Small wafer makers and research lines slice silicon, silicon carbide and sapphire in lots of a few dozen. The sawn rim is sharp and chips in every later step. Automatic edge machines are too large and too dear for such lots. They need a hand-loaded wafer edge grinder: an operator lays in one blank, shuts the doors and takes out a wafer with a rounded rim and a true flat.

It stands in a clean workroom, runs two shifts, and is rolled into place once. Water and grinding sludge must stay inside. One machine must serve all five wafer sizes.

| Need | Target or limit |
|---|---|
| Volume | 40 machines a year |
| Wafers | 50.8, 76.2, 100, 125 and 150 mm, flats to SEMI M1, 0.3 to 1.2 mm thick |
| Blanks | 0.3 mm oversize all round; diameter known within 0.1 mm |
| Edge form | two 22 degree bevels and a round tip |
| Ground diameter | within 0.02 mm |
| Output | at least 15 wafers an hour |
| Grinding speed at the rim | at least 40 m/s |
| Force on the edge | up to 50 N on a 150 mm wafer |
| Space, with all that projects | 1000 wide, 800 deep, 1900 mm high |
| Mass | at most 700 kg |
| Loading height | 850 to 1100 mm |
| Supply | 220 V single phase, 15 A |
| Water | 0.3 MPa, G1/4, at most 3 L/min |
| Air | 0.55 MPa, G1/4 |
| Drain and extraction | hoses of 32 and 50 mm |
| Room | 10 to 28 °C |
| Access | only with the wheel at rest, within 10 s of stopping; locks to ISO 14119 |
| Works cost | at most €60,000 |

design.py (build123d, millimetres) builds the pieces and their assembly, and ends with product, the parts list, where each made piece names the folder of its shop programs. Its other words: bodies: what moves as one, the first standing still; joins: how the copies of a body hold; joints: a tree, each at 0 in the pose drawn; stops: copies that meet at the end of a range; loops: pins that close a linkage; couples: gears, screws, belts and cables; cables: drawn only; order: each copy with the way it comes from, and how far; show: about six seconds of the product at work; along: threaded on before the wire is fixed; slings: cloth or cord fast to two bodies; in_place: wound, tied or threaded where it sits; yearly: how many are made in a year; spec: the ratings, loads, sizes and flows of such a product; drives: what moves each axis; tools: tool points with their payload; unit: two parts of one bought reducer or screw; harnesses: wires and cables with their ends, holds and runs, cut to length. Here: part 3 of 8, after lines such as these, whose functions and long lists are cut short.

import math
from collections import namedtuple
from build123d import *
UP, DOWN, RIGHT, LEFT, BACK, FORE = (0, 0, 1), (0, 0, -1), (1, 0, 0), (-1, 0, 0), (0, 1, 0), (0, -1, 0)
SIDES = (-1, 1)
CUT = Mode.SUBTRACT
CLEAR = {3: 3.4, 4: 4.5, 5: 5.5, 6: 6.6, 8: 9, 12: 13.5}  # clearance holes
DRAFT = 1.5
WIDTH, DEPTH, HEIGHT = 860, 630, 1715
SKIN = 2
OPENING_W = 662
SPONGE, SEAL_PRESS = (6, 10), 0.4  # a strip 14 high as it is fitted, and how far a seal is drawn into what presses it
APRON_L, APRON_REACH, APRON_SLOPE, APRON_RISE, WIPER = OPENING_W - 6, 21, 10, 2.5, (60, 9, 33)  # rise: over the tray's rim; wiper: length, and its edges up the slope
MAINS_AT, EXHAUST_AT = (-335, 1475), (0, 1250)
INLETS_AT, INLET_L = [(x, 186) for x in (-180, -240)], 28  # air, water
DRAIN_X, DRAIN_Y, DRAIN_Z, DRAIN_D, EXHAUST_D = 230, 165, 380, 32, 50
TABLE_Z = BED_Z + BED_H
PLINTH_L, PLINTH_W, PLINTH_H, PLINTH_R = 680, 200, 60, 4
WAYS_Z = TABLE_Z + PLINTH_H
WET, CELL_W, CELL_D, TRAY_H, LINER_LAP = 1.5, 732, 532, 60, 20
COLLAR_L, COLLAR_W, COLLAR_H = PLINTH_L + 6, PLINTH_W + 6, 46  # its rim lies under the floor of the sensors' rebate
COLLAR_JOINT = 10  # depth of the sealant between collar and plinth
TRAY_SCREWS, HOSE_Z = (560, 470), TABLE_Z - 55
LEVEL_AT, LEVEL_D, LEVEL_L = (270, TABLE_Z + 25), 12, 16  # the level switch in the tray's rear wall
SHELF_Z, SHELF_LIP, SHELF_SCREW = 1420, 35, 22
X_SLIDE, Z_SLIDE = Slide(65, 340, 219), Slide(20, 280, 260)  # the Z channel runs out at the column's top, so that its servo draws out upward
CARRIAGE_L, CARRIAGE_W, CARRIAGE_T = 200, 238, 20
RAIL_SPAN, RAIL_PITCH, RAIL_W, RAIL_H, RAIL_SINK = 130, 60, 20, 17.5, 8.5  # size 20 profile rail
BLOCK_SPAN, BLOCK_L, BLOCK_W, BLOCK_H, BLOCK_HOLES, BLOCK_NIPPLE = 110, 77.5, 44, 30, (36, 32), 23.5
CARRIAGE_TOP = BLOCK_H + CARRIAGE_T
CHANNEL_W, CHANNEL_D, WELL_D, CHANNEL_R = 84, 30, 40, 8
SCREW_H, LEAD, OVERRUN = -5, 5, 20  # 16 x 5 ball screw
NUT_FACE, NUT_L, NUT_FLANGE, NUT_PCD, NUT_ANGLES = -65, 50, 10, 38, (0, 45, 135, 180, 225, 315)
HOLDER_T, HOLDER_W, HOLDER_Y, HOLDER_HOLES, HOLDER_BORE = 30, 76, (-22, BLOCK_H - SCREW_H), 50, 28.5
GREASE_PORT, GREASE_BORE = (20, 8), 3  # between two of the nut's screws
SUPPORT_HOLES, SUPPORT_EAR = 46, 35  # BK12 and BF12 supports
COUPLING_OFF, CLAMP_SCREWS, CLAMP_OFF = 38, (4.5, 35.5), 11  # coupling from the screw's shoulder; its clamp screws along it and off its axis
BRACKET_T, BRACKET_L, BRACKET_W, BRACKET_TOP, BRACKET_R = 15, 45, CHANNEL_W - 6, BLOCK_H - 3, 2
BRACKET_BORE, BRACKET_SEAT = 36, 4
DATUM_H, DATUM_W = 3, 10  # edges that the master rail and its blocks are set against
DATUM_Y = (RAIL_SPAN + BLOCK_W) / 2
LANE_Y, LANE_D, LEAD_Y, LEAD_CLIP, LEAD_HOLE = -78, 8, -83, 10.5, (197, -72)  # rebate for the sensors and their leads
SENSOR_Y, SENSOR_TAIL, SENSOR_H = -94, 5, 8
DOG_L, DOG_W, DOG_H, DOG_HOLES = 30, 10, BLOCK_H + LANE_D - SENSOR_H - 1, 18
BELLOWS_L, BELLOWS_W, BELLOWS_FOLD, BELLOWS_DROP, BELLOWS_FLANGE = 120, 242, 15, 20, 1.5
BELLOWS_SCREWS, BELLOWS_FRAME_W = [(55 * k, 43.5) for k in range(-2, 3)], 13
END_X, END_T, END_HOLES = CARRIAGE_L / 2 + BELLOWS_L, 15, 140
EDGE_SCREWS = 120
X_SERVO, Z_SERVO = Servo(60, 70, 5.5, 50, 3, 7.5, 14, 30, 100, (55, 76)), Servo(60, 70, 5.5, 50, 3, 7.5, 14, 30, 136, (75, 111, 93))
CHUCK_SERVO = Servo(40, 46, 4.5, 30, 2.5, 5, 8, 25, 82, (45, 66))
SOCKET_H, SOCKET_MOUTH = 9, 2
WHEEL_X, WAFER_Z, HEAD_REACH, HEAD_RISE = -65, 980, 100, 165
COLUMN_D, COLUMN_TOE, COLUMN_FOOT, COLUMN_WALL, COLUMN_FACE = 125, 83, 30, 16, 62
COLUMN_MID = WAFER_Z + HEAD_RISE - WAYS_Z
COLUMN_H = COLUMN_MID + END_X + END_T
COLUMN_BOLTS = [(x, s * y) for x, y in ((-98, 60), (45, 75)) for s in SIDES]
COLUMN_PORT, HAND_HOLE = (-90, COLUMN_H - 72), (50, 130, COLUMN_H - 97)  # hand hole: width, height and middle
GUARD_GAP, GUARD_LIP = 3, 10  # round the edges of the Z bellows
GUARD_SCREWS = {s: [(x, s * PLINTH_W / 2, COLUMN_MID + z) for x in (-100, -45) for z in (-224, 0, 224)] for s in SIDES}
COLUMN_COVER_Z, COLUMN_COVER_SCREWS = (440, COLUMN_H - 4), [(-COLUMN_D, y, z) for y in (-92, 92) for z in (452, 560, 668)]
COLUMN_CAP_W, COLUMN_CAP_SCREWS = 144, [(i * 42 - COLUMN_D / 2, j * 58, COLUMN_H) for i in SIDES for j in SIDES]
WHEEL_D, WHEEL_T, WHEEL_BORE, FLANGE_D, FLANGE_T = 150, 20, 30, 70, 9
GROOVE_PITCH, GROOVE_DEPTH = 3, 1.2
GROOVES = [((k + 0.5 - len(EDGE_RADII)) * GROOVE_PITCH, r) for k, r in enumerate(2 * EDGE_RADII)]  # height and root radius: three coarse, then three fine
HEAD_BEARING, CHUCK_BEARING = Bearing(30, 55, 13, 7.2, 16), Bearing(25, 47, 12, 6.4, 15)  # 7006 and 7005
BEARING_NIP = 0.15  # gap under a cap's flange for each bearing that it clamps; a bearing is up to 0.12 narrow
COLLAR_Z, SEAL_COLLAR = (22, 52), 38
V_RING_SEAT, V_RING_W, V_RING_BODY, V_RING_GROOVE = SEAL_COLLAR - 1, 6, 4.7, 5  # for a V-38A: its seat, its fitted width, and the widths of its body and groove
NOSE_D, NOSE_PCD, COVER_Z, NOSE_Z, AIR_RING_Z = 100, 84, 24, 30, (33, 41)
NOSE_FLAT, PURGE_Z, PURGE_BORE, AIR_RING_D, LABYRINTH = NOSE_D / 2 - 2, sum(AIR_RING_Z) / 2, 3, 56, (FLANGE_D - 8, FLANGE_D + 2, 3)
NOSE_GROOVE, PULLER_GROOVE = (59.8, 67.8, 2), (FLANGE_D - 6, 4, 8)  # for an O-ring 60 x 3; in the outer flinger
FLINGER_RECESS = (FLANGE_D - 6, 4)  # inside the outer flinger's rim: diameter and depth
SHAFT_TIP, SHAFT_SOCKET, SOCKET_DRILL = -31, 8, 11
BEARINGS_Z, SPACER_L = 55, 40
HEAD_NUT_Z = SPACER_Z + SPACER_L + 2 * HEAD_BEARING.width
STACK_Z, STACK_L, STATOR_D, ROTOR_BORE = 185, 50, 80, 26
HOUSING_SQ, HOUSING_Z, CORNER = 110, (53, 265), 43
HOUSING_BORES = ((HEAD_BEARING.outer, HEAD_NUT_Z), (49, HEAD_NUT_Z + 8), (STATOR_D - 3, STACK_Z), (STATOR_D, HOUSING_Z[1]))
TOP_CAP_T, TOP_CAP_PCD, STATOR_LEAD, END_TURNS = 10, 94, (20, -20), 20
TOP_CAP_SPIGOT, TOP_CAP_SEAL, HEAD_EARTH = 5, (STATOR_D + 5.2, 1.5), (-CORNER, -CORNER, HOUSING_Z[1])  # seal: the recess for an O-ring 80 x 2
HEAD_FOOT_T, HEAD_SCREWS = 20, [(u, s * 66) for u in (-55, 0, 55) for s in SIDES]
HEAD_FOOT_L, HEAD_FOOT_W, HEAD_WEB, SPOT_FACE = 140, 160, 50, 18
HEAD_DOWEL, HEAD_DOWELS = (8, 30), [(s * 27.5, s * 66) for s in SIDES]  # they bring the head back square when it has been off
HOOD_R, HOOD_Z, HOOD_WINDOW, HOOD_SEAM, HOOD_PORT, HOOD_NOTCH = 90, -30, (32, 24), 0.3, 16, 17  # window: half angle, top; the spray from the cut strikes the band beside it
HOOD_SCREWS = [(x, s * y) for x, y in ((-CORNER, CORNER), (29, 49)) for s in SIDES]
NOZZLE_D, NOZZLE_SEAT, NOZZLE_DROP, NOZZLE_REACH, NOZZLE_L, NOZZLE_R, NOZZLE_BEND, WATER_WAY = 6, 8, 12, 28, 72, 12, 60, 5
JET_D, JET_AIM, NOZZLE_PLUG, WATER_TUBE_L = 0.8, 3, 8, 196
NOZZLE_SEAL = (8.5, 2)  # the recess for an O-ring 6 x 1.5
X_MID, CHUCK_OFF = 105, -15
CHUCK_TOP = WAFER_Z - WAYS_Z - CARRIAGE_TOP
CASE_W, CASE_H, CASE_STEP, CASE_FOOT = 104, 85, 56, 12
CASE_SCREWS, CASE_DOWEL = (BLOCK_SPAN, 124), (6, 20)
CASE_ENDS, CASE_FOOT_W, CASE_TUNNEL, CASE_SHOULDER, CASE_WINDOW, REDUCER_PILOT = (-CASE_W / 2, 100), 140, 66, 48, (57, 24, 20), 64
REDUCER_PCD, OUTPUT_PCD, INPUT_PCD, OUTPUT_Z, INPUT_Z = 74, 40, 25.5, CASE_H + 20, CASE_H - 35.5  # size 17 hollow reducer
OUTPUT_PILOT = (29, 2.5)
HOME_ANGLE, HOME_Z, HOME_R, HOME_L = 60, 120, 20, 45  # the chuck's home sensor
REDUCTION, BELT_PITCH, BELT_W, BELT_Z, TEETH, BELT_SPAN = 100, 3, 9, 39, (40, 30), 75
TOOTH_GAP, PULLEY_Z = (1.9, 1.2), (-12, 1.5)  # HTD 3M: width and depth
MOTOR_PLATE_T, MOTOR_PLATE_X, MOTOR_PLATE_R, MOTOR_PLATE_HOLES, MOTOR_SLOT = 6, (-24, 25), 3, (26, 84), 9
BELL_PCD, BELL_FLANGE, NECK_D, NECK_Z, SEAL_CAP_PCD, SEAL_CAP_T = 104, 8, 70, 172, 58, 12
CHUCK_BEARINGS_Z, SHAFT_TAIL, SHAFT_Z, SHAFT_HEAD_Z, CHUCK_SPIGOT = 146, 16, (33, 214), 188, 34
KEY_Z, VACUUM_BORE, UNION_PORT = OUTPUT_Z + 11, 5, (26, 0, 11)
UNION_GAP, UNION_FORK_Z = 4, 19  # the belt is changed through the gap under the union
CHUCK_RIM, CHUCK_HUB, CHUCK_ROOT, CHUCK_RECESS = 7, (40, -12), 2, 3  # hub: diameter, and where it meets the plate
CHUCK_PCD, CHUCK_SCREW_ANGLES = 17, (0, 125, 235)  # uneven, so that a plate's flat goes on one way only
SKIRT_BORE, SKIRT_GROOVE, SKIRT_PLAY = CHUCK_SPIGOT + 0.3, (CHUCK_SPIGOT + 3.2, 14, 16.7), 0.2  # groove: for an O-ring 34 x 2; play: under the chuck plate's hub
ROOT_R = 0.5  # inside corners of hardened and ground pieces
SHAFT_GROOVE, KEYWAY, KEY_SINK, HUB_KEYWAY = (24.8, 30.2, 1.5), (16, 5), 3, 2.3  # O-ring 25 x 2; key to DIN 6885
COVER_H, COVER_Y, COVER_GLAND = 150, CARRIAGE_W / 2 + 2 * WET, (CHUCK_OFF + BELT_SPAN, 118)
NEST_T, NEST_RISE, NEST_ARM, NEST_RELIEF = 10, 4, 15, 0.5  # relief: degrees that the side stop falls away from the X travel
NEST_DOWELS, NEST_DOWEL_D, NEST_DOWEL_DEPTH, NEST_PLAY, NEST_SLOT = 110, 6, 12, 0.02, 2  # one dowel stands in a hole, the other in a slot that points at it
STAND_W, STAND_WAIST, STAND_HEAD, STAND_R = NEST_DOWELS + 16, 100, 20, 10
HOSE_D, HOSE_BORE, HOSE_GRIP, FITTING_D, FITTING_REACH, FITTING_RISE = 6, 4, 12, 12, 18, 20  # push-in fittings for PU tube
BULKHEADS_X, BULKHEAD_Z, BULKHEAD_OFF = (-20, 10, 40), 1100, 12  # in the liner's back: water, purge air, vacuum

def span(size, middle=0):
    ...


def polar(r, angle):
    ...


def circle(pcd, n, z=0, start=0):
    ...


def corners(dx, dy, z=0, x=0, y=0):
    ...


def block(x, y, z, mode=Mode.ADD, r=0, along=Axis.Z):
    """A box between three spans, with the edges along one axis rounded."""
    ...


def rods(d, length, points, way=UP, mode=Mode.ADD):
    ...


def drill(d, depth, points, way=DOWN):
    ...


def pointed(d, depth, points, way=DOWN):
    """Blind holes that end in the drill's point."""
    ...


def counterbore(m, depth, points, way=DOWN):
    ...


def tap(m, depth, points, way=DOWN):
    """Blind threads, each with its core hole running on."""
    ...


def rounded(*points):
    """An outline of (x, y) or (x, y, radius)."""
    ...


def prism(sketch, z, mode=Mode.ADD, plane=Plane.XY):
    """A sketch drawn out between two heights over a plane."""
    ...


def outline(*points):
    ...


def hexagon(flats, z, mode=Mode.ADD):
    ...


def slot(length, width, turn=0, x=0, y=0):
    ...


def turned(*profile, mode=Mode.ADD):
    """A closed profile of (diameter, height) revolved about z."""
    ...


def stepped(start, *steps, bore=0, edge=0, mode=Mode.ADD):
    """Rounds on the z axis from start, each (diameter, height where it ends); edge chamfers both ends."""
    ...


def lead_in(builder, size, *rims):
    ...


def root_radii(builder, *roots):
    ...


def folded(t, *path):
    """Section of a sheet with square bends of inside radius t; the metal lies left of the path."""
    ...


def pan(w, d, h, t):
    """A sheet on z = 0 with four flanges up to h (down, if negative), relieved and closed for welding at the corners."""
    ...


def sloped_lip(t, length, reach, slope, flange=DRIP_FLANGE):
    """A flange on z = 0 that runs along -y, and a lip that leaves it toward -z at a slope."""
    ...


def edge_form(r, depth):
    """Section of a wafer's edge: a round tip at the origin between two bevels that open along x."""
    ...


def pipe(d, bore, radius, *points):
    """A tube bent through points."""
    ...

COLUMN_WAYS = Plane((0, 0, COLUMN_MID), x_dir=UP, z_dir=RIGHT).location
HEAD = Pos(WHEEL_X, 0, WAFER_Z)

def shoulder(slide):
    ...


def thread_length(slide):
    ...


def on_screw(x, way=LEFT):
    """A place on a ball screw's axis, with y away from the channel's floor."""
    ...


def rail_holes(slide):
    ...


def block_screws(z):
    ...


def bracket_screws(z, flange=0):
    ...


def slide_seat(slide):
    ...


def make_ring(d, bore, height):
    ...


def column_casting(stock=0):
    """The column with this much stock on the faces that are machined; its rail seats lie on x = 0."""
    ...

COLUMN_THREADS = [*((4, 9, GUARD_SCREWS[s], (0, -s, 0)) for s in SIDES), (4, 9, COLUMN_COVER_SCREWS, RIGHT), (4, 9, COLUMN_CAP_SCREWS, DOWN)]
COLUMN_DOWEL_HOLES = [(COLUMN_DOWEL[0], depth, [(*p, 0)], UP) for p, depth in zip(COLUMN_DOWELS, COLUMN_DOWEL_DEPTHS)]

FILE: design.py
COUPLING_PORTS = (12, (PLINTH_W - CHANNEL_W) / 2 + 2, [(SCREW_H - CLAMP_OFF, -PLINTH_W / 2, COLUMN_MID + shoulder(Z_SLIDE) + COUPLING_OFF + z) for z in CLAMP_SCREWS], BACK)


def make_column():
    with BuildPart() as column:
        add(column_casting())
        drill(CLEAR[12], COLUMN_FOOT, [(*p, 0) for p in COLUMN_BOLTS], UP)
        for hole in COLUMN_DOWEL_HOLES:
            drill(*hole)
        drill(*COUPLING_PORTS)  # a key reaches the coupling's clamp screws from the doors, at every whole turn of the screw
        for threads in COLUMN_THREADS:
            tap(*threads)
        with Locations(COLUMN_WAYS):
            slide_seat(Z_SLIDE)
    return column.part


def make_column_cover():
    with BuildPart() as cover:  # shuts the back of the room that the motor's plugs lie in
        block((-COLUMN_D - WET, -COLUMN_D), span(PLINTH_W), COLUMN_COVER_Z, r=4, along=Axis.X)
        drill(CLEAR[4], WET, COLUMN_COVER_SCREWS, LEFT)
    return cover.part


def make_column_cap():
    with BuildPart() as cap:  # shuts the top of the servo's channel
        block((-COLUMN_D, 0), span(COLUMN_CAP_W), (COLUMN_H, COLUMN_H + WET), r=4)
        drill(CLEAR[4], WET, COLUMN_CAP_SCREWS, UP)
    return cap.part


def make_front_way_guard():
    behind, side, out = -BELLOWS_DROP - GUARD_GAP, -PLINTH_W / 2, -BELLOWS_W / 2 - GUARD_GAP
    with BuildPart() as guard:  # covers the column's side, and folds round the edge of the bellows as a labyrinth
        prism(folded(WET, (GUARD_LIP, out), (behind, out), (behind, side), (-COLUMN_D, side)), span(2 * (END_X + END_T), COLUMN_MID))
        drill(CLEAR[4], WET, GUARD_SCREWS[-1], FORE)
    return guard.part


def make_rear_way_guard():
    with BuildPart() as guard:
        add(make_front_way_guard())
        mirror(about=Plane.XZ, mode=Mode.REPLACE)
        drill(20.5, WET, [(COLUMN_PORT[0], PLINTH_W / 2, COLUMN_PORT[1])], BACK)
    return guard.part


def make_splash_tray():
    with BuildPart() as tray:  # its corners are welded tight
        pan(CELL_W, CELL_D, TRAY_H, WET)
        block(span(COLLAR_L - 2 * WET), span(COLLAR_W - 2 * WET), (0, WET), CUT, r=WET)
        drill(DRAIN_D - 2 * WET, WET, [(DRAIN_X, DRAIN_Y, WET)])
        drill(CLEAR[5], WET, corners(*TRAY_SCREWS, WET))
        drill(LEVEL_D + 0.2, WET, [(LEVEL_AT[0], CELL_D / 2, LEVEL_AT[1] - TABLE_Z)], FORE)
    return tray.part


def make_tray_collar():
    with BuildPart() as collar:  # two of them stand round the plinth, welded tight to the tray and up both butts
        prism(folded(WET, (-COLLAR_L / 2, 0), (-COLLAR_L / 2, -COLLAR_W / 2), (COLLAR_L / 2, -COLLAR_W / 2), (COLLAR_L / 2, 0)), (0, COLLAR_H))
    return collar.part


def make_collar_seal():
    with BuildPart() as seal:  # level with the collar's rim, so that what runs down the column goes over it into the tray
        block(span(COLLAR_L - 2 * WET), span(COLLAR_W - 2 * WET), (-COLLAR_JOINT, 0), r=WET)
        block(span(PLINTH_L), span(PLINTH_W), (-COLLAR_JOINT, 0), CUT, r=PLINTH_R)
    return seal.part


LINER_Z = TABLE_Z + TRAY_H - LINER_LAP


def make_chamber_liner():
    x, y, lip = CELL_W / 2 - WET, CELL_D / 2 - WET, OPENING_W / 2
    with BuildPart() as liner:
        prism(folded(WET, (lip, -y), (x, -y), (x, y), (-x, y), (-x, -y), (-lip, -y)), (0, SHELF_Z - LINER_Z - 1))
        drill(EXHAUST_D - 2 * WET, WET, [(EXHAUST_AT[0], y, EXHAUST_AT[1] - LINER_Z)], FORE)
        drill(12.5, WET, [(u, y, BULKHEAD_Z - LINER_Z) for u in BULKHEADS_X], FORE)
    return liner.part


def make_liner_seal():
    w, d, t, z = CELL_W - 4 * WET, CELL_D - 4 * WET, SPONGE[0], (-SPONGE[1], 0)
    with BuildPart() as seal:  # along the liner's top edge, as the shelf presses it
        block(span(w), span(d), z, r=WET)
        block(span(w - 2 * t), span(d - 2 * t), z, CUT)
        block(span(OPENING_W), (-d, 0), z, CUT)
    return seal.part


def make_sill_apron():
    return sloped_lip(WET, APRON_L, APRON_REACH, APRON_SLOPE)  # reaches from the tray's rim under the drip lips, from jamb to jamb


def make_seam_wiper():
    length, near, far = WIPER
    with BuildPart() as wiper:  # bears on the doors' meeting rims, and leads what runs down them onto the apron
        block(span(length), (-WET, 0), (-far, -near))
    return wiper.part


def make_level_switch():
    with BuildPart() as switch:
        turned((0, -LEVEL_L), (LEVEL_D, -LEVEL_L), (LEVEL_D, 4), (0, 10))
        hexagon(17, (0, 4))
    return switch.part


def make_drain_strainer():
    d = DRAIN_D - 2 * WET - 1
    with BuildPart() as strainer:  # keeps wafer shards out of the hose, and lifts out to be rinsed
        stepped(-12, (d, 0), (d + 8, 0.5), (d, 30), edge=0.4)
        drill(d - 1.6, 41, [(0, 0, -12)], UP)
        with Locations((0, 0, 13)), PolarLocations(d / 2, 18):
            Box(3, 2.5, 25, mode=CUT)
    return strainer.part


def make_drain_spigot():
    return make_ring(DRAIN_D, DRAIN_D - 2 * WET, 80)


def make_exhaust_stub():
    return make_ring(EXHAUST_D, EXHAUST_D - 2 * WET, 80)


def make_drain_hose():
    drop = HOSE_Z - DRAIN_Z
    with BuildPart() as hose:
        pipe(DRAIN_D + 6, DRAIN_D, 75, (0, 0, 0), (0, 0, -drop), (0, DEPTH / 2 - DRAIN_Y - 16, -drop))
    return hose.part


def make_drain_outlet():
    with BuildPart() as outlet:
        stepped(-46, (DRAIN_D, -14), (33, 0), (46, 4), (DRAIN_D, 30), bore=26, edge=1)
    return outlet.part


def make_hose_clip():
    with BuildPart() as clip:
        stepped(0, (DRAIN_D + 7.6, 9), bore=DRAIN_D + 6)
        block((DRAIN_D / 2 + 3.2, DRAIN_D / 2 + 11), span(18), (0, 9), r=2, along=Axis.Y)
    return clip.part


def make_inlet():
    with BuildPart() as inlet:  # G1/4 outside, tube inside
        stepped(-INLET_L, (15, -14), (20, 0))
        hexagon(24, (0, 14))
        stepped(-INLET_L, (HOSE_D, HOSE_GRIP - INLET_L), (HOSE_BORE, 2), (13.16, 14), mode=CUT)
    return inlet.part


# ---------------------------------------------------------------- slides


def rail_section(play=0):
    half = [(10 + play, -play), (10 + play, 8), (7.3 + play, 10), (7.3 + play, 12), (10 + play, 14), (10 + play, RAIL_H - 1 + play), (9 + play, RAIL_H + play)]
    return outline(*half, *[(-y, z) for y, z in half[::-1]])


def make_rail(slide):
    with BuildPart() as rail:
        prism(rail_section(), span(slide.rail), plane=Plane.YZ)
        with Locations(*[(x, 0, RAIL_H) for x in rail_holes(slide)]):
            CounterBoreHole(3, 4.75, RAIL_SINK)
    return rail.part


def make_rail_block():
    with BuildPart() as runner:
        block(span(50.5), span(BLOCK_W), (4.6, BLOCK_H))
        block(span(BLOCK_L), span(BLOCK_W - 1.5), (4.6, BLOCK_H - 1.3))  # return caps and wipers
        prism(rail_section(0.1), span(BLOCK_L), CUT, Plane.YZ)
        drill(5, 6, corners(*BLOCK_HOLES, BLOCK_H))
        drill(6, 8, [(BLOCK_L / 2, 0, BLOCK_NIPPLE)], LEFT)
    return runner.part


def make_grease_nipple():
    with BuildPart() as nipple:  # DIN 71412 A
        turned((0, -5.5), (4.8, -5.5), (6, -4.9), (6, 3), (4.9, 4.4), (4.9, 5.8), (6.5, 6.8), (6.5, 7.9), (3.2, 10.5), (0, 10.5))
        hexagon(7, (0, 3))
        drill(2.5, 8.5, [(0, 0, 3)])
    return nipple.part


def make_ball_screw(slide):
    length = thread_length(slide)
    with BuildPart() as screw:
        stepped(-51, (10, -36), (12, 0), (16, length), (10, length + 11), edge=0.5)
    return screw.part


def nut_screws(z):
    return [(*polar(NUT_PCD / 2, a), z) for a in NUT_ANGLES]


def make_ball_nut():
    with BuildPart() as nut:
        stepped(-NUT_FLANGE, (48, 0), (28, NUT_L - NUT_FLANGE), bore=16)
        block(span(50), span(40), span(2 * NUT_L), Mode.INTERSECT)
        drill(CLEAR[5], NUT_FLANGE, nut_screws(0))
        drill(GREASE_BORE, 7, [(*GREASE_PORT, 0)])
        drill(2, 16, [(*GREASE_PORT, -5)], (-GREASE_PORT[0], -GREASE_PORT[1], 0))
    return nut.part


def support(z, holes):
    floor = -CHANNEL_D - SCREW_H
    block(span(60), (floor, floor + SUPPORT_EAR), z)
    block(span(35), (floor, floor + 43), z)
    drill(CLEAR[6], SUPPORT_EAR, [(x, floor, h) for x in span(SUPPORT_HOLES) for h in holes], BACK)


def make_fixed_support():
    with BuildPart() as housing:
        support((-30, -5), (-11, -24))
        block(span(34), span(34), (-5, -0.5), r=4)
        stepped(-30, (20.2, -24), (28.06, -6), (20.2, 0), mode=CUT)
    return housing.part


def make_fixed_bearing():
    with BuildPart() as pair:  # thrust pair, collars and lock nut
        stepped(-34, (19, -23.95), (28, -6.05), (19, 0), bore=12)
    return pair.part


def make_free_support():
    with BuildPart() as housing:
        support(span(20), (0,))
        Hole(13.03)
    return housing.part


def make_coupling():
    with BuildPart() as coupling:
        stepped(0, (32, 13), *[(d, 14 + 3 * k + h) for k in range(4) for d, h in ((24, 0.5), (31, 2))], (24, 27), (32, 40))
        stepped(0, (10, 13), (19, 27), (14, 40), mode=CUT)
        for z in ((0, 9), (31, 40)):
            block(span(1), (-16, 0), z, CUT)
        for d, depth in ((7.5, 8), (3, 10.5)):  # the clamp screws' heads and sockets
            drill(d, depth, [(16, -CLAMP_OFF, z) for z in CLAMP_SCREWS], LEFT)
    return coupling.part


def make_servo_case(m):
    with BuildPart() as case:
        block(span(m.square), span(m.square), (16 - m.length, 0))
        chamfer(case.edges().filter_by(Axis.Z), 0.06 * m.square)
        block(span(m.square - 4), span(m.square - 4), (-m.length, 16 - m.length))
        drill(2 * m.hole, m.length, circle(m.pcd, 4, -m.flange, 45) + circle(m.pcd + m.hole, 4, -m.flange, 45))
        drill(m.hole, m.flange, circle(m.pcd, 4, 0, 45))
        stepped(0, (m.pilot - 0.02, m.rise))
        for z, d in zip(m.sockets, (12, 12, 8)):
            block(span(d + 4), span(4, m.square / 2), span(d + 4, -z))
            rods(d, SOCKET_H, [(0, m.square / 2, -z)], BACK)
        stepped(-0.75 * m.length, (m.shaft + 0.1, m.rise), mode=CUT)
    return case.part


def make_servo_shaft(m):
    with BuildPart() as shaft:
        stepped(-0.75 * m.length, (m.shaft, m.reach), edge=0.5)
    return shaft.part


BRACKET_THREADS = (5, 10, [(0, y, SCREW_H + z) for y, z, _ in circle(X_SERVO.pcd, 4, 0, 45)], LEFT)


def make_motor_bracket():
    section = rounded((0, -WELL_D), (0, BRACKET_TOP), (-BRACKET_T, BRACKET_TOP), (-BRACKET_T, -CHANNEL_D, BRACKET_R), (-BRACKET_L, -CHANNEL_D), (-BRACKET_L, -WELL_D))
    with BuildPart() as bracket:  # the servo seats on x = 0
        prism(section, span(BRACKET_W), plane=Plane.XZ)
        drill(CLEAR[6], WELL_D, bracket_screws(-CHANNEL_D))
        with Locations(on_screw(0, RIGHT)):
            drill(X_SERVO.pilot, BRACKET_SEAT, [(0, 0, 0)])
            drill(BRACKET_BORE, BRACKET_T, [(0, 0, 0)])
        tap(*BRACKET_THREADS)
    return bracket.part

HOLDER_THREADS = [(5, 13, nut_screws(0), UP), (8, 16, [(x, HOLDER_Y[1], HOLDER_T / 2) for x in span(HOLDER_HOLES)], FORE), (6, 7, [(*GREASE_PORT, HOLDER_T)], DOWN)]


def make_nut_holder():
    with BuildPart() as holder:  # the nut seats on z = 0, and is greased through it
        block(span(HOLDER_W), HOLDER_Y, (0, HOLDER_T))
        Hole(HOLDER_BORE / 2)
        drill(GREASE_BORE, HOLDER_T, [(*GREASE_PORT, 0)], UP)
        for threads in HOLDER_THREADS:
            tap(*threads)
    return holder.part


def holder_screws(z):
    return [(NUT_FACE - HOLDER_T / 2, y, z) for y in span(HOLDER_HOLES)]


def dog_screws(z):
    return [(x, SENSOR_Y, z) for x in span(DOG_HOLES)]


def edge_screws(side, out=0):
    return [(x, side * (CARRIAGE_W / 2 + out), BLOCK_H + CARRIAGE_T / 2) for x in span(EDGE_SCREWS)]


CARRIAGE_BORES = ((5, block_screws), (8, holder_screws), (4, dog_screws))
CARRIAGE_THREADS = [(4, 9, points, way) for s in SIDES for points, way in ((edge_screws(s), (0, -s, 0)), ([(s * CARRIAGE_L / 2, *p) for p in BELLOWS_SCREWS], (-s, 0, 0)))]
CASE_DOWELS = [(0, y, CARRIAGE_TOP) for y in span(CASE_SCREWS[1])]


def carriage():
    block(span(CARRIAGE_L), span(CARRIAGE_W), (BLOCK_H, CARRIAGE_TOP))
    block(span(CARRIAGE_L), (DATUM_Y, DATUM_Y + DATUM_W), (BLOCK_H - DATUM_H, BLOCK_H))
    for m, points in CARRIAGE_BORES:
        counterbore(m, CARRIAGE_T, points(CARRIAGE_TOP))
    for threads in CARRIAGE_THREADS:
        tap(*threads)


def make_x_carriage():
    with BuildPart() as plate:
        carriage()
        drill(6, CARRIAGE_T, corners(*CASE_SCREWS, CARRIAGE_TOP))
        drill(CASE_DOWEL[0], CARRIAGE_T, CASE_DOWELS)
    return plate.part


def make_z_carriage():
    with BuildPart() as plate:
        carriage()
        drill(8, CARRIAGE_T, [(*p, CARRIAGE_TOP) for p in HEAD_SCREWS])
        drill(HEAD_DOWEL[0], CARRIAGE_T, [(*p, CARRIAGE_TOP) for p in HEAD_DOWELS])
    return plate.part


DOG_THREADS = (4, 12, [(x, 0, 0) for x in span(DOG_HOLES)])


def make_dog():
    with BuildPart() as dog:  # passes 1 over the switches
        block(span(DOG_L), span(DOG_W), (-DOG_H, 0))
        tap(*DOG_THREADS)
    return dog.part


def make_sensor():
    with BuildPart() as sensor:
        block((-12, SENSOR_TAIL), span(8), (0, 5))
        block((-12, -4), span(8), (0, SENSOR_H))
        Hole(CLEAR[3] / 2)
    return sensor.part


def make_lead_clip():
    with BuildPart() as clip:  # about its screw
        block(span(10), (-5, LEAD_CLIP), (0, 2.4))
        rods(7.4, 10, [(-5, LEAD_CLIP, 3.7)], RIGHT)
        drill(5, 10, [(-5, LEAD_CLIP, 3.7)], RIGHT)
        Hole(2.2)
    return clip.part


END_THREADS = (4, 9, [(0, *p) for p in BELLOWS_SCREWS], RIGHT)
END_FEET = [(END_T / 2, y, CARRIAGE_TOP) for y in span(END_HOLES)]


def make_bellows_plate():
    with BuildPart() as plate:  # stands across the end of a slide; the bellows seats on x = 0
        block((0, END_T), span(BELLOWS_W), (0, CARRIAGE_TOP))
        drill(CLEAR[6], CARRIAGE_TOP, END_FEET)
        tap(*END_THREADS)
    return plate.part


NEST_Z = WAFER_Z + NEST_RISE - NEST_T
STAND_H = NEST_Z - WAYS_Z
STAND_THREAD = (6, 14, [(END_T / 2, 0, STAND_H)])
STAND_SIDE = [(-BELLOWS_W / 2, 0), (-BELLOWS_W / 2, CARRIAGE_TOP), (-STAND_WAIST / 2, CARRIAGE_TOP, STAND_R), (-STAND_W / 2, STAND_H - STAND_HEAD), (-STAND_W / 2, STAND_H)]
STAND_OUTLINE = STAND_SIDE + [(-y, *rest) for y, *rest in STAND_SIDE[::-1]]


def make_nest_stand():
    with BuildPart() as stand:
        prism(rounded(*STAND_OUTLINE), (0, END_T), plane=Plane.YZ)
        drill(CLEAR[6], CARRIAGE_TOP, END_FEET)
        tap(*END_THREADS)
        tap(*STAND_THREAD)
        pointed(NEST_DOWEL_D, NEST_DOWEL_DEPTH, [(END_T / 2, y, STAND_H) for y in span(NEST_DOWELS)])
    return stand.part


def make_bellows():
    folds, neck, wall = 9, 6, 1.5
    step = (BELLOWS_L - 2 * neck) / (2 * folds)
    rows = [(0, 0), *[(neck + k * step, k % 2 * (BELLOWS_FOLD - wall)) for k in range(2 * folds + 1)], (BELLOWS_L, 0)]

    def arch(x, out):
        y, z = BELLOWS_W / 2 - BELLOWS_FOLD + out, CARRIAGE_TOP - BELLOWS_FOLD + out
        half = [(y, z), (y, -BELLOWS_DROP), (y + wall, -BELLOWS_DROP), (y + wall, z + wall)]
        return Wire.make_polygon([(x, *p) for p in half + [(-a, b) for a, b in half[::-1]]])

    with BuildPart() as bellows:
        for x in (0, BELLOWS_L - BELLOWS_FLANGE):
            block((x, x + BELLOWS_FLANGE), span(BELLOWS_W), (-BELLOWS_DROP, CARRIAGE_TOP))
        block((0, BELLOWS_L), span(BELLOWS_W - 2 * BELLOWS_FOLD), (-BELLOWS_DROP, CARRIAGE_TOP - BELLOWS_FOLD), CUT)
        drill(CLEAR[4], BELLOWS_L, [(0, *p) for p in BELLOWS_SCREWS], RIGHT)
        add(Solid.make_loft([arch(*row) for row in rows], ruled=True))
    return bellows.part


def make_bellows_frame():
    with BuildPart() as frame:  # clamps a bellows' rubber flange tight, across its top and down both legs
        block((0, SKIN), span(BELLOWS_W), (-BELLOWS_DROP, CARRIAGE_TOP), r=2, along=Axis.X)
        block((0, SKIN), span(BELLOWS_W - 2 * BELLOWS_FRAME_W), (-2 * BELLOWS_DROP, CARRIAGE_TOP - BELLOWS_FRAME_W), CUT, r=1, along=Axis.X)
        drill(CLEAR[4], SKIN, [(0, *p) for p in BELLOWS_SCREWS], RIGHT)
    return frame.part


def make_side_shield():
    with BuildPart() as shield:
        block(span(CARRIAGE_L), (-BELLOWS_DROP, CARRIAGE_TOP), span(WET), r=2)
        drill(CLEAR[4], WET, [(x, z, WET / 2) for x, _, z in edge_screws(1)])
    return shield.part


# ---------------------------------------------------------------- wheel head


def housing_casting(stock):
    """The spindle housing without its core, with this much stock on its ends and foot; the mould parts on y = 0."""
    foot = span(HEAD_FOOT_T + stock + 1, (HEAD_FOOT_T - stock + 1) / 2 - HEAD_REACH), span(HEAD_FOOT_L, HEAD_RISE), HEAD_FOOT_W, Axis.X
    web = (HEAD_FOOT_T / 2 - HEAD_REACH, 0), span(HEAD_FOOT_L - 20, HEAD_RISE), HEAD_WEB, Axis.X
    body = span(HOUSING_SQ), (HOUSING_Z[0] - stock, HOUSING_Z[1] + stock), HOUSING_SQ, Axis.Z
    lumps = []
    for x, z, width, along in (foot, web, body):
        with BuildPart(mode=Mode.PRIVATE) as lump:
            block(x, (0, width / 2), z)
            draft(lump.faces().filter_by(Axis.Y, reverse=True), Plane((0, width / 2, 0), z_dir=BACK), DRAFT)
            fillet(lump.faces().sort_by(Axis.Y)[-1].edges().filter_by(along), 8)
        lumps.append(lump.part)
    with BuildPart(mode=Mode.PRIVATE) as casting:
        add(lumps)
        fillet(new_edges(*lumps, combined=casting.part), 6)
        mirror(about=Plane.XZ)
    return casting.part


HOUSING_THREADS = [(5, 13, circle(NOSE_PCD, 6, HOUSING_Z[0]) + [(*p, HOUSING_Z[0]) for p in HOOD_SCREWS], UP), (5, 12, [*circle(TOP_CAP_PCD, 4, HOUSING_Z[1]), HEAD_EARTH], DOWN)]
HOUSING_FEET = [(HEAD_FOOT_T - HEAD_REACH, y, HEAD_RISE + z) for z, y in HEAD_SCREWS]
HOUSING_DOWELS = (HEAD_DOWEL[0], HEAD_FOOT_T + 3, [(-HEAD_REACH, -y, HEAD_RISE + z) for z, y in HEAD_DOWELS])
WATER_OUTLETS, WATER_INLETS = ([(CORNER, s * CORNER, z) for s in SIDES] for z in HOUSING_Z)
WATER_THREADS, WATER_BORES = (10, 9, WATER_INLETS), (NOZZLE_D + 0.2, HOUSING_Z[1] - HOUSING_Z[0], WATER_INLETS)


def make_spindle_housing():
    with BuildPart() as housing:
        add(housing_casting(1))
        block((-HEAD_REACH, HOUSING_SQ), span(2 * HEAD_FOOT_W), HOUSING_Z, Mode.INTERSECT)
        stepped(HOUSING_Z[0], *HOUSING_BORES, mode=CUT)
        drill(SPOT_FACE, 6, HOUSING_FEET, RIGHT)
        drill(CLEAR[8], HEAD_FOOT_T, HOUSING_FEET, LEFT)
        drill(*HOUSING_DOWELS, RIGHT)
        for threads in (*HOUSING_THREADS, WATER_THREADS):
            tap(*threads)
        drill(*WATER_BORES)  # the grinding water cools the housing on its way to the nozzles; bonded stainless tubes keep it from the iron
        drill(*NOZZLE_SEAL, WATER_OUTLETS, UP)
        drill(*TOP_CAP_SEAL, [(0, 0, HOUSING_Z[1])])
    return housing.part


WHEEL_SEATS = (WHEEL_BORE - 0.01, WHEEL_BORE + 0.03, HEAD_BEARING.bore + 0.01, ROTOR_BORE + 0.03)  # wheel, flinger, bearings, rotor
WHEEL_THREADS = ((20, 1, SHAFT_TIP, -18.5), (HEAD_BEARING.bore, 1.5, HEAD_NUT_Z + 15, HEAD_NUT_Z + 1))  # size, pitch, start, relief; the first is left-handed, so that the wheel's drag tightens its nut
WHEEL_ROOTS = [(d, z, ROOT_R) for d, z in zip(WHEEL_SEATS[1:], COLLAR_Z)]


def make_wheel_shaft():
    (low, high), (wheel, flinger, bearings, rotor), ((small, _, _, wheel_nut), (large, _, top, lock_nut)) = AIR_RING_Z, WHEEL_SEATS, WHEEL_THREADS
    seat, near, far = V_RING_SEAT, V_RING_W - V_RING_GROOVE, V_RING_W  # grooves for the V-rings
    with BuildPart() as shaft:
        stepped(SHAFT_TIP, (small, wheel_nut), (small - 1.6, wheel_nut + 2.5), (wheel, WHEEL_T / 2), (flinger, COLLAR_Z[0]), (SEAL_COLLAR, low - far), (seat, low - near), (SEAL_COLLAR, high + near), (seat, high + far),
                (SEAL_COLLAR, COLLAR_Z[1]), (bearings, lock_nut - 3.5), (large - 2.3, lock_nut), (large, top), (27.5, STACK_Z), (rotor, STACK_Z + STACK_L + 2), edge=1)
        lead_in(shaft, 1, (wheel, wheel_nut + 2.5), (large, top), *[(SEAL_COLLAR, z) for z in COLLAR_Z])
        root_radii(shaft, *WHEEL_ROOTS)
        pointed(SHAFT_SOCKET, SOCKET_DRILL, [(0, 0, SHAFT_TIP)], UP)
        hexagon(SHAFT_SOCKET, (SHAFT_TIP, SHAFT_TIP + SHAFT_SOCKET), CUT)  # holds the shaft while the wheel nut is turned
    return shaft.part


def make_inner_spacer():
    return make_ring(38, HEAD_BEARING.bore + 0.05, SPACER_L)


def make_outer_spacer():
    return make_ring(HEAD_BEARING.outer - 0.05, 47, SPACER_L)


def make_inner_flinger():
    with BuildPart() as flinger:
        stepped(0, (47, 2), (38, BEARINGS_Z - COLLAR_Z[1]), bore=HEAD_BEARING.bore + 0.05)
        lead_in(flinger, ROOT_R + 0.1, (HEAD_BEARING.bore + 0.05, 0))
    return flinger.part


NOSE_T = HOUSING_Z[0] - NOSE_Z - 4 * BEARING_NIP
PURGE_THREAD = (10, 9, [(0, NOSE_FLAT, PURGE_Z - NOSE_Z)], FORE)
NOSE_WAYS = [(PURGE_BORE, 25, PURGE_THREAD[2], FORE), (PURGE_BORE, 30, [(0, -NOSE_D / 2, PURGE_Z - NOSE_Z + 8)], BACK)]  # purge air, and the drain of the upper chamber


def nose_blank():
    """The nose cap as turned."""
    with BuildPart(mode=Mode.PRIVATE) as blank:
        stepped(0, (NOSE_D, NOSE_T), (HEAD_BEARING.outer - 0.05, BEARINGS_Z - NOSE_Z), bore=49, edge=0.5)
        drill(AIR_RING_D, AIR_RING_Z[1] - NOSE_Z, [(0, 0, 0)], UP)
    return blank.part


def make_nose_cap():
    inner, outer, depth = NOSE_GROOVE
    with BuildPart() as cap:  # its spigot clamps the outer rings, and its flange stands off the housing
        add(nose_blank())
        stepped(NOSE_T - depth, (outer, NOSE_T), bore=inner, mode=CUT)
        block(span(30), (NOSE_FLAT, NOSE_D), (0, NOSE_T), CUT)
        drill(CLEAR[5], NOSE_T, circle(NOSE_PCD, 6, NOSE_T))
        for way in NOSE_WAYS:
            drill(*way)
        tap(*PURGE_THREAD)
    return cap.part


AIR_RING_T = AIR_RING_Z[1] - AIR_RING_Z[0]
AIR_RING_WAYS = [(2, 9, [(0, s * AIR_RING_D / 2, AIR_RING_T / 2)], (0, -s, 0)) for s in SIDES]


def make_air_ring():
    low, high = span(3, AIR_RING_T / 2)
    with BuildPart() as ring:
        stepped(0, (AIR_RING_D - 0.05, low), (AIR_RING_D - 3, high), (AIR_RING_D - 0.05, AIR_RING_T), bore=SEAL_COLLAR + 0.6, edge=0.5)
        stepped(low, (SEAL_COLLAR + 4, high), mode=CUT)
        for way in AIR_RING_WAYS:
            drill(*way)
    return ring.part


def make_v_ring():
    bore, root = V_RING_SEAT - 2 * SEAL_PRESS, V_RING_W - V_RING_BODY
    with BuildPart() as ring:  # as fitted: the shaft stretches it from a free bore of 34, and the face at z = 0 bends its lip back
        turned((bore, root), (41, root), (46, -0.3), (47, 0.6), (42, root + 1), (44, root + 1.5), (44, V_RING_W), (bore, V_RING_W))
    return ring.part


def make_seal_cover():
    t = NOSE_Z - COVER_Z
    with BuildPart() as cover:
        stepped(0, (NOSE_D, t), (AIR_RING_D - 0.05, AIR_RING_Z[0] - COVER_Z), bore=49, edge=0.5)
        stepped(0, LABYRINTH[1:], bore=LABYRINTH[0], mode=CUT)
        block(span(30), (NOSE_FLAT, NOSE_D), (0, t), CUT)  # level with the nose cap's flat, so that the purge fitting and its spanner turn
        drill(CLEAR[5], t, circle(NOSE_PCD, 6, t))
    return cover.part


def make_outer_flinger():
    t, (root, low, high), (recess, rim) = COLLAR_Z[0] - WHEEL_T / 2, PULLER_GROOVE, FLINGER_RECESS
    with BuildPart() as flinger:  # it is also the wheel's back flange; a puller takes it off by its groove when the V-rings are changed
        turned((WHEEL_BORE, 0), (FLANGE_D, 0), (FLANGE_D, low), (root, low), (root, high), (FLANGE_D, high), (FLANGE_D, t + rim), (recess, t + rim), (recess, t), (WHEEL_BORE, t))
        lead_in(flinger, ROOT_R + 0.1, (WHEEL_BORE, t))
    return flinger.part


def make_wheel():
    with BuildPart() as wheel:  # a groove's root is narrower than its wafers, so that it cuts both bevels and the round tip at once
        stepped(-WHEEL_T / 2, (WHEEL_D, WHEEL_T / 2), bore=WHEEL_BORE)
        for z, r in GROOVES:
            revolve(Plane.XZ * Pos(WHEEL_D / 2 - GROOVE_DEPTH, z) * edge_form(r, 2 * GROOVE_DEPTH), Axis.Z, mode=CUT)
    return wheel.part


def make_wheel_flange():
    with BuildPart() as flange:
        turned((WHEEL_BORE + 0.05, 0), (FLANGE_D, 0), (FLANGE_D, -4), (44, -FLANGE_T), (20.5, -FLANGE_T), (20.5, -6.5), (WHEEL_BORE + 0.05, -6.5))
    return flange.part


def make_stator():
    with BuildPart() as stator:
        stepped(-END_TURNS, (STATOR_D - 6, 0), (STATOR_D - 0.04, STACK_L), (STATOR_D - 6, STACK_L + END_TURNS), edge=3)
        stepped(-END_TURNS, (52, 0), (48, STACK_L), (52, STACK_L + END_TURNS), mode=CUT)
    return stator.part


def make_top_cap():
    with BuildPart() as cap:
        stepped(-TOP_CAP_SPIGOT, (STATOR_D - 0.1, 0), (104, TOP_CAP_T), edge=0.5)
        drill(20, TOP_CAP_T + TOP_CAP_SPIGOT, [(*STATOR_LEAD, TOP_CAP_T)])
        drill(CLEAR[5], TOP_CAP_T, circle(TOP_CAP_PCD, 4, TOP_CAP_T))
    return cap.part


def make_hood_top():
    with BuildPart() as top:
        stepped(-WET, (2 * HOOD_R, 0), bore=NOSE_D + 1)
        block(span(HOOD_NOTCH), (0, NOSE_FLAT + FITTING_REACH + 2), (-WET, 0), CUT, r=2)  # the hood drops past the purge fitting once its tube is pulled
        drill(CLEAR[5], WET, [(*p, 0) for p in HOOD_SCREWS])
        drill(NOZZLE_D + 0.1, WET, [(CORNER, s * CORNER, 0) for s in SIDES])
    return top.part


def make_hood_band():
    half, top = HOOD_WINDOW
    with BuildPart() as band:  # rolled, with its welded seam at the back
        stepped(HOOD_Z, (2 * HOOD_R, HOUSING_Z[0] - WET), bore=2 * (HOOD_R - WET))
        prism(outline((0, 0), polar(2 * HOOD_R, -half), polar(2 * HOOD_R, half)), (HOOD_Z, top), CUT)
        block((-HOOD_R, 0), span(HOOD_SEAM), (HOOD_Z, HOUSING_Z[0]), CUT)
        drill(HOOD_PORT, 10, [(0, HOOD_R, PURGE_Z)], FORE)
    return band.part


NOZZLE_END = (NOZZLE_REACH, 0, -NOZZLE_L)
JETS = [(NOZZLE_REACH, 0, z - HOUSING_Z[0]) for z, _ in GROOVES]
NOZZLES = [HEAD * Pos(p) for p in WATER_OUTLETS]


def make_water_tube():
    return make_ring(NOZZLE_D, HOSE_BORE, WATER_TUBE_L)


def make_nozzle(side):
    knee = -NOZZLE_DROP - NOZZLE_REACH / math.tan(math.radians(NOZZLE_BEND))
    with BuildPart() as nozzle:  # welded into the hood, it plugs into the housing; a jet runs along each groove's tangent into the cut
        pipe(NOZZLE_D, HOSE_BORE, NOZZLE_R, (0, 0, NOZZLE_SEAT), (0, 0, -NOZZLE_DROP), (NOZZLE_REACH, 0, knee), NOZZLE_END)
        drill(JET_D, NOZZLE_D, JETS, (*polar(1, side * (JET_AIM - 90)), 0))
    return nozzle.part


def make_front_nozzle():
    return make_nozzle(-1)


def make_rear_nozzle():
    return make_nozzle(1)


# ---------------------------------------------------------------- chuck unit


MOTOR_SLOTS = corners(*MOTOR_PLATE_HOLES, x=3)
CASE_THREADS = [(3, 11, circle(REDUCER_PCD, 12, CASE_H)), (5, 14, circle(BELL_PCD, 4, CASE_H, 45)), (5, 12, [(BELT_SPAN + x, y, CASE_STEP) for x, y, _ in MOTOR_SLOTS])]
CASE_FEET = corners(*CASE_SCREWS, 0, -CHUCK_OFF)
CASE_HOSE_WAY = (CASE_WINDOW[2], (CASE_W - CASE_TUNNEL) / 2, [(CASE_WINDOW[0], CASE_W / 2, CASE_WINDOW[1])])
CASE_DOWEL_HOLES = [(-CHUCK_OFF, y, 0) for _, y, _ in CASE_DOWELS]
CASE_WALL, UNION_SCREW_AT, UNION_SCREW_FREE = (CASE_W - CASE_TUNNEL) / 2, (0, -CASE_W / 2, UNION_FORK_Z), 9


def make_gear_case():
    with BuildPart() as case:
        block(CASE_ENDS, span(CASE_FOOT_W), (0, CASE_FOOT))
        block(CASE_ENDS, span(CASE_W), (0, CASE_STEP))
        block((CASE_ENDS[0], CASE_SHOULDER), span(CASE_W), (0, CASE_H))
        block(CASE_ENDS, span(CASE_TUNNEL), (0, CASE_STEP), CUT)
        Hole(REDUCER_PILOT / 2)
        for threads in CASE_THREADS:
            tap(*threads)
        drill(CLEAR[6], CASE_FOOT, CASE_FEET, UP)
        drill(*CASE_HOSE_WAY, FORE)
        drill(CASE_DOWEL[0], CASE_FOOT, CASE_DOWEL_HOLES, UP)
        drill(5, CASE_WALL, [UNION_SCREW_AT], BACK)
        drill(CLEAR[5], UNION_SCREW_FREE, [UNION_SCREW_AT], BACK)
    return case.part


def make_reducer_housing():
    with BuildPart() as housing:
        stepped(-28.5, (REDUCER_PILOT - 0.02, 0), (84, 7), (64, 19))
        stepped(-28.5, (24.9, 2), (54.9, 19), mode=CUT)
        drill(3.5, 7, circle(REDUCER_PCD, 12, 7))
    return housing.part


def make_reducer_output():
    face = OUTPUT_Z - CASE_H
    with BuildPart() as output:
        stepped(2.3, (54, face), bore=24.9, edge=0.5)
        drill(*OUTPUT_PILOT, [(0, 0, face)])
        drill(3, 4.5, circle(OUTPUT_PCD, 12, face))
    return output.part


def make_reducer_input():
    face = INPUT_Z - CASE_H
    with BuildPart() as shaft:
        stepped(face, (32, -28.9), (24, 21), bore=19)
        drill(3, 4.5, circle(INPUT_PCD, 6, face), UP)
    return shaft.part


def tip_diameter(teeth):
    return teeth * BELT_PITCH / math.pi - 0.76  # HTD 3M


def pulley_teeth(teeth, z):
    with PolarLocations(tip_diameter(teeth) / 2, teeth):
        prism(slot(2 * TOOTH_GAP[1], TOOTH_GAP[0]), z, CUT)


def make_reducer_pulley():
    low, rim = PULLEY_Z
    with BuildPart() as pulley:
        stepped(low, (tip_diameter(TEETH[0]), rim), bore=19)
        drill(32.02, rim, [(0, 0, rim)])
        pulley_teeth(TEETH[0], PULLEY_Z)
        drill(CLEAR[3], -low, circle(INPUT_PCD, 6))
    return pulley.part


def make_motor_pulley():
    with BuildPart() as pulley:
        stepped(-1.5, (32, -0.5), (tip_diameter(TEETH[1]), BELT_W + 0.5), (32, BELT_W + 1.5), (20, BELT_W + 7.5), bore=CHUCK_SERVO.shaft)
        pulley_teeth(TEETH[1], (-0.5, BELT_W + 0.5))
        drill(3, 10, [(10, 0, BELT_W + 4.5)], LEFT)
    return pulley.part


def make_belt():
    large, small = (tip_diameter(n) / 2 for n in TEETH)
    lean = math.degrees(math.acos((large - small) / BELT_SPAN))
    with BuildPart() as belt:  # its teeth are left off
        for t, mode in ((1.3, Mode.ADD), (0, CUT)):
            (ax, ay), (bx, by) = polar(large + t, lean), polar(small + t, lean)
            with BuildSketch():
                with BuildLine():
                    ThreePointArc((ax, ay), (-large - t, 0), (ax, -ay))
                    Line((ax, -ay), (BELT_SPAN + bx, -by))
                    ThreePointArc((BELT_SPAN + bx, -by), (BELT_SPAN + small + t, 0), (BELT_SPAN + bx, by))
                    Line((BELT_SPAN + bx, by), (ax, ay))
                make_face()
            extrude(amount=BELT_W, mode=mode)
    return belt.part


def make_motor_plate():
    with BuildPart() as plate:
        block(MOTOR_PLATE_X, span(CASE_W), (-MOTOR_PLATE_T, 0), r=MOTOR_PLATE_R)
        Hole(CHUCK_SERVO.pilot / 2)
        drill(4, MOTOR_PLATE_T, circle(CHUCK_SERVO.pcd, 4, 0, 45))
        for x, y, _ in MOTOR_SLOTS:  # slots to tension the belt
            prism(slot(MOTOR_SLOT, CLEAR[5], x=x, y=y), (-MOTOR_PLATE_T, 0), CUT)
    return plate.part


HUB_D, HUB_L, HUB_FLANGE = 30, 20, 6
HUB_SCREW = (4, HUB_D / 2 - SHAFT_TAIL / 2, [(HUB_D / 2, 0, KEY_Z - OUTPUT_Z + 2)], LEFT)
INDEX_THREAD = (4, HUB_SCREW[1] + 2, [(*polar(HUB_D / 2, HOME_ANGLE + 90), HOME_Z - OUTPUT_Z)], (*polar(-1, HOME_ANGLE + 90), 0))


def make_drive_flange():
    with BuildPart() as flange:
        stepped(0.2 - OUTPUT_PILOT[1], (OUTPUT_PILOT[0] - 0.02, 0), (54, HUB_FLANGE), (HUB_D, HUB_L), bore=SHAFT_TAIL, edge=0.2)  # its spigot centres it on the reducer's output
        stepped(-OUTPUT_PILOT[1], (26, 1.5), mode=CUT)  # clears the reducer's hollow shaft
        block((0, SHAFT_TAIL / 2 + HUB_KEYWAY), span(KEYWAY[1]), (0, HUB_L), CUT)
        drill(CLEAR[3], HUB_FLANGE, circle(OUTPUT_PCD, 12, HUB_FLANGE))
        drill(*HUB_SCREW)
        drill(*INDEX_THREAD)
    return flange.part


def make_key():
    with BuildPart() as key:
        prism(slot(*KEYWAY, 90), (0, KEYWAY[1]), plane=Plane.YZ)
    return key.part


BELL_D, BELL_TOP = 93, COVER_H - 4
NECK_THREADS = (4, 10, circle(SEAL_CAP_PCD, 4, NECK_Z - CASE_H, 45))
KEY_PORT = (8, 15, [(0, -BELL_D / 2, KEY_Z + 2 - CASE_H)], BACK)  # reaches the set screw
CHUCK_NUT_D, CHUCK_NUT_H = 38, 12
NUT_PORT = (6, 30, [(0, -BELL_D / 2, CHUCK_BEARINGS_Z - CHUCK_NUT_H / 2 - CASE_H)], BACK)  # reaches the lock nut's radial screws
HOME_THREAD = (8, 15, [(*polar(BELL_D / 2, HOME_ANGLE), HOME_Z - CASE_H)], (*polar(-1, HOME_ANGLE), 0))  # M8 x 1


def make_chuck_housing():
    seat, top, ledge = CHUCK_BEARINGS_Z - CASE_H, NECK_Z - CASE_H, BELL_TOP - CASE_H
    with BuildPart() as housing:
        stepped(0, (BELL_PCD + 12, BELL_FLANGE), (BELL_D, ledge), (NECK_D, top), edge=0.5)
        stepped(0, (84.6, 12), (70, seat - 8), (41, seat), (CHUCK_BEARING.outer, top), mode=CUT)  # clear of the reducer: the shaft's tail centres it before it is screwed down
        block((CASE_SHOULDER, BELL_PCD), span(BELL_PCD), (0, BELL_FLANGE), CUT)  # clears the servo
        drill(CLEAR[5], BELL_FLANGE, circle(BELL_PCD, 4, BELL_FLANGE, 45))
        tap(*NECK_THREADS)
        drill(*KEY_PORT)
        drill(*NUT_PORT)
        drill(*HOME_THREAD)
    return housing.part


def make_seal_cap():
    with BuildPart() as cap:
        stepped(-2, (CHUCK_BEARING.outer - 0.05, 2 * BEARING_NIP), (NECK_D, SEAL_CAP_T), edge=0.4)  # its spigot clamps the outer rings, and its flange stands off the neck
        stepped(-2, (41, 2), (34, SEAL_CAP_T - 7), (47, SEAL_CAP_T), mode=CUT)
        counterbore(4, SEAL_CAP_T, circle(SEAL_CAP_PCD, 4, SEAL_CAP_T, 45))
    return cap.part


def make_lip_seal():
    with BuildPart() as seal:
        turned((47, 0), (47, 7), (44, 7), (44, 1.5), (35, 1.5), (34, 6), (31, 6), (30, 4.5), (32, 0))
    return seal.part


CHUCK_SEATS = (SHAFT_TAIL - 0.02, CHUCK_BEARING.bore + 0.01, 30, CHUCK_SPIGOT - 0.02)  # drive flange, bearings, lip seal, chuck plate
CHUCK_NUT_THREAD = (CHUCK_BEARING.bore, 1.5, CHUCK_BEARINGS_Z - 15, CHUCK_BEARINGS_Z - 1)  # size, pitch, start, relief
SEAL_TRACK, SHAFT_HEAD = (CHUCK_BEARINGS_Z + 2 * CHUCK_BEARING.width, SHAFT_HEAD_Z), (48, SHAFT_HEAD_Z + 8)
CHUCK_ROOTS = list(zip(CHUCK_SEATS, (CHUCK_NUT_THREAD[2], *SEAL_TRACK, SHAFT_HEAD[1]), (1, ROOT_R, 1, 1)))
CHUCK_SCREWS = [(*polar(CHUCK_PCD / 2, angle), 0) for angle in CHUCK_SCREW_ANGLES]
CHUCK_SEAT = SHAFT_Z[1] - CHUCK_TOP  # from a plate's face
UNION_THREAD, PLATE_THREADS = (10, 10, [(0, 0, SHAFT_Z[0])], UP), (4, 11, [(x, y, SHAFT_Z[1]) for x, y, _ in CHUCK_SCREWS])


def make_chuck_shaft():
    (low, top), (tail, bearings, seal, spigot), (m, _, start, relief), (inner, outer, depth) = SHAFT_Z, CHUCK_SEATS, CHUCK_NUT_THREAD, SHAFT_GROOVE
    with BuildPart() as shaft:
        stepped(low, (tail, start), (m, relief), (m - 2.3, relief + 3.5), (bearings, SEAL_TRACK[0]), (seal, SHAFT_HEAD_Z), SHAFT_HEAD, (spigot, top), bore=VACUUM_BORE, edge=0.5)
        lead_in(shaft, 1, (m, start))
        lead_in(shaft, 0.5, (seal, SEAL_TRACK[0]), SHAFT_HEAD)
        root_radii(shaft, *CHUCK_ROOTS)
        stepped(top - depth, (outer, top), bore=inner, mode=CUT)
        tap(*UNION_THREAD)
        tap(*PLATE_THREADS)
        prism(slot(*KEYWAY, 90, y=KEY_Z), (SHAFT_TAIL / 2 - KEY_SINK, SHAFT_TAIL), CUT, Plane.XZ)
    return shaft.part


def make_splash_skirt():
    room, seat, top, (groove, low, high) = SHAFT_HEAD[0] + 1, SHAFT_HEAD[1] - SHAFT_HEAD_Z, SHAFT_Z[1] - CHUCK_RECESS - SKIRT_PLAY - SHAFT_HEAD_Z, SKIRT_GROOVE
    with BuildPart() as skirt:  # it lies on the shaft's head, sealed and turned by its O-ring, and lifts off once the chuck plate is off
        turned((SKIRT_BORE, seat), (SKIRT_BORE, top), (44, top), (44, 13), (84, 3), (84, -28), (78, -28), (78, -2), (room, -2), (room, seat))
        lead_in(skirt, 1.2, (SKIRT_BORE, seat))
        stepped(low, (groove, high), mode=CUT)
    return skirt.part
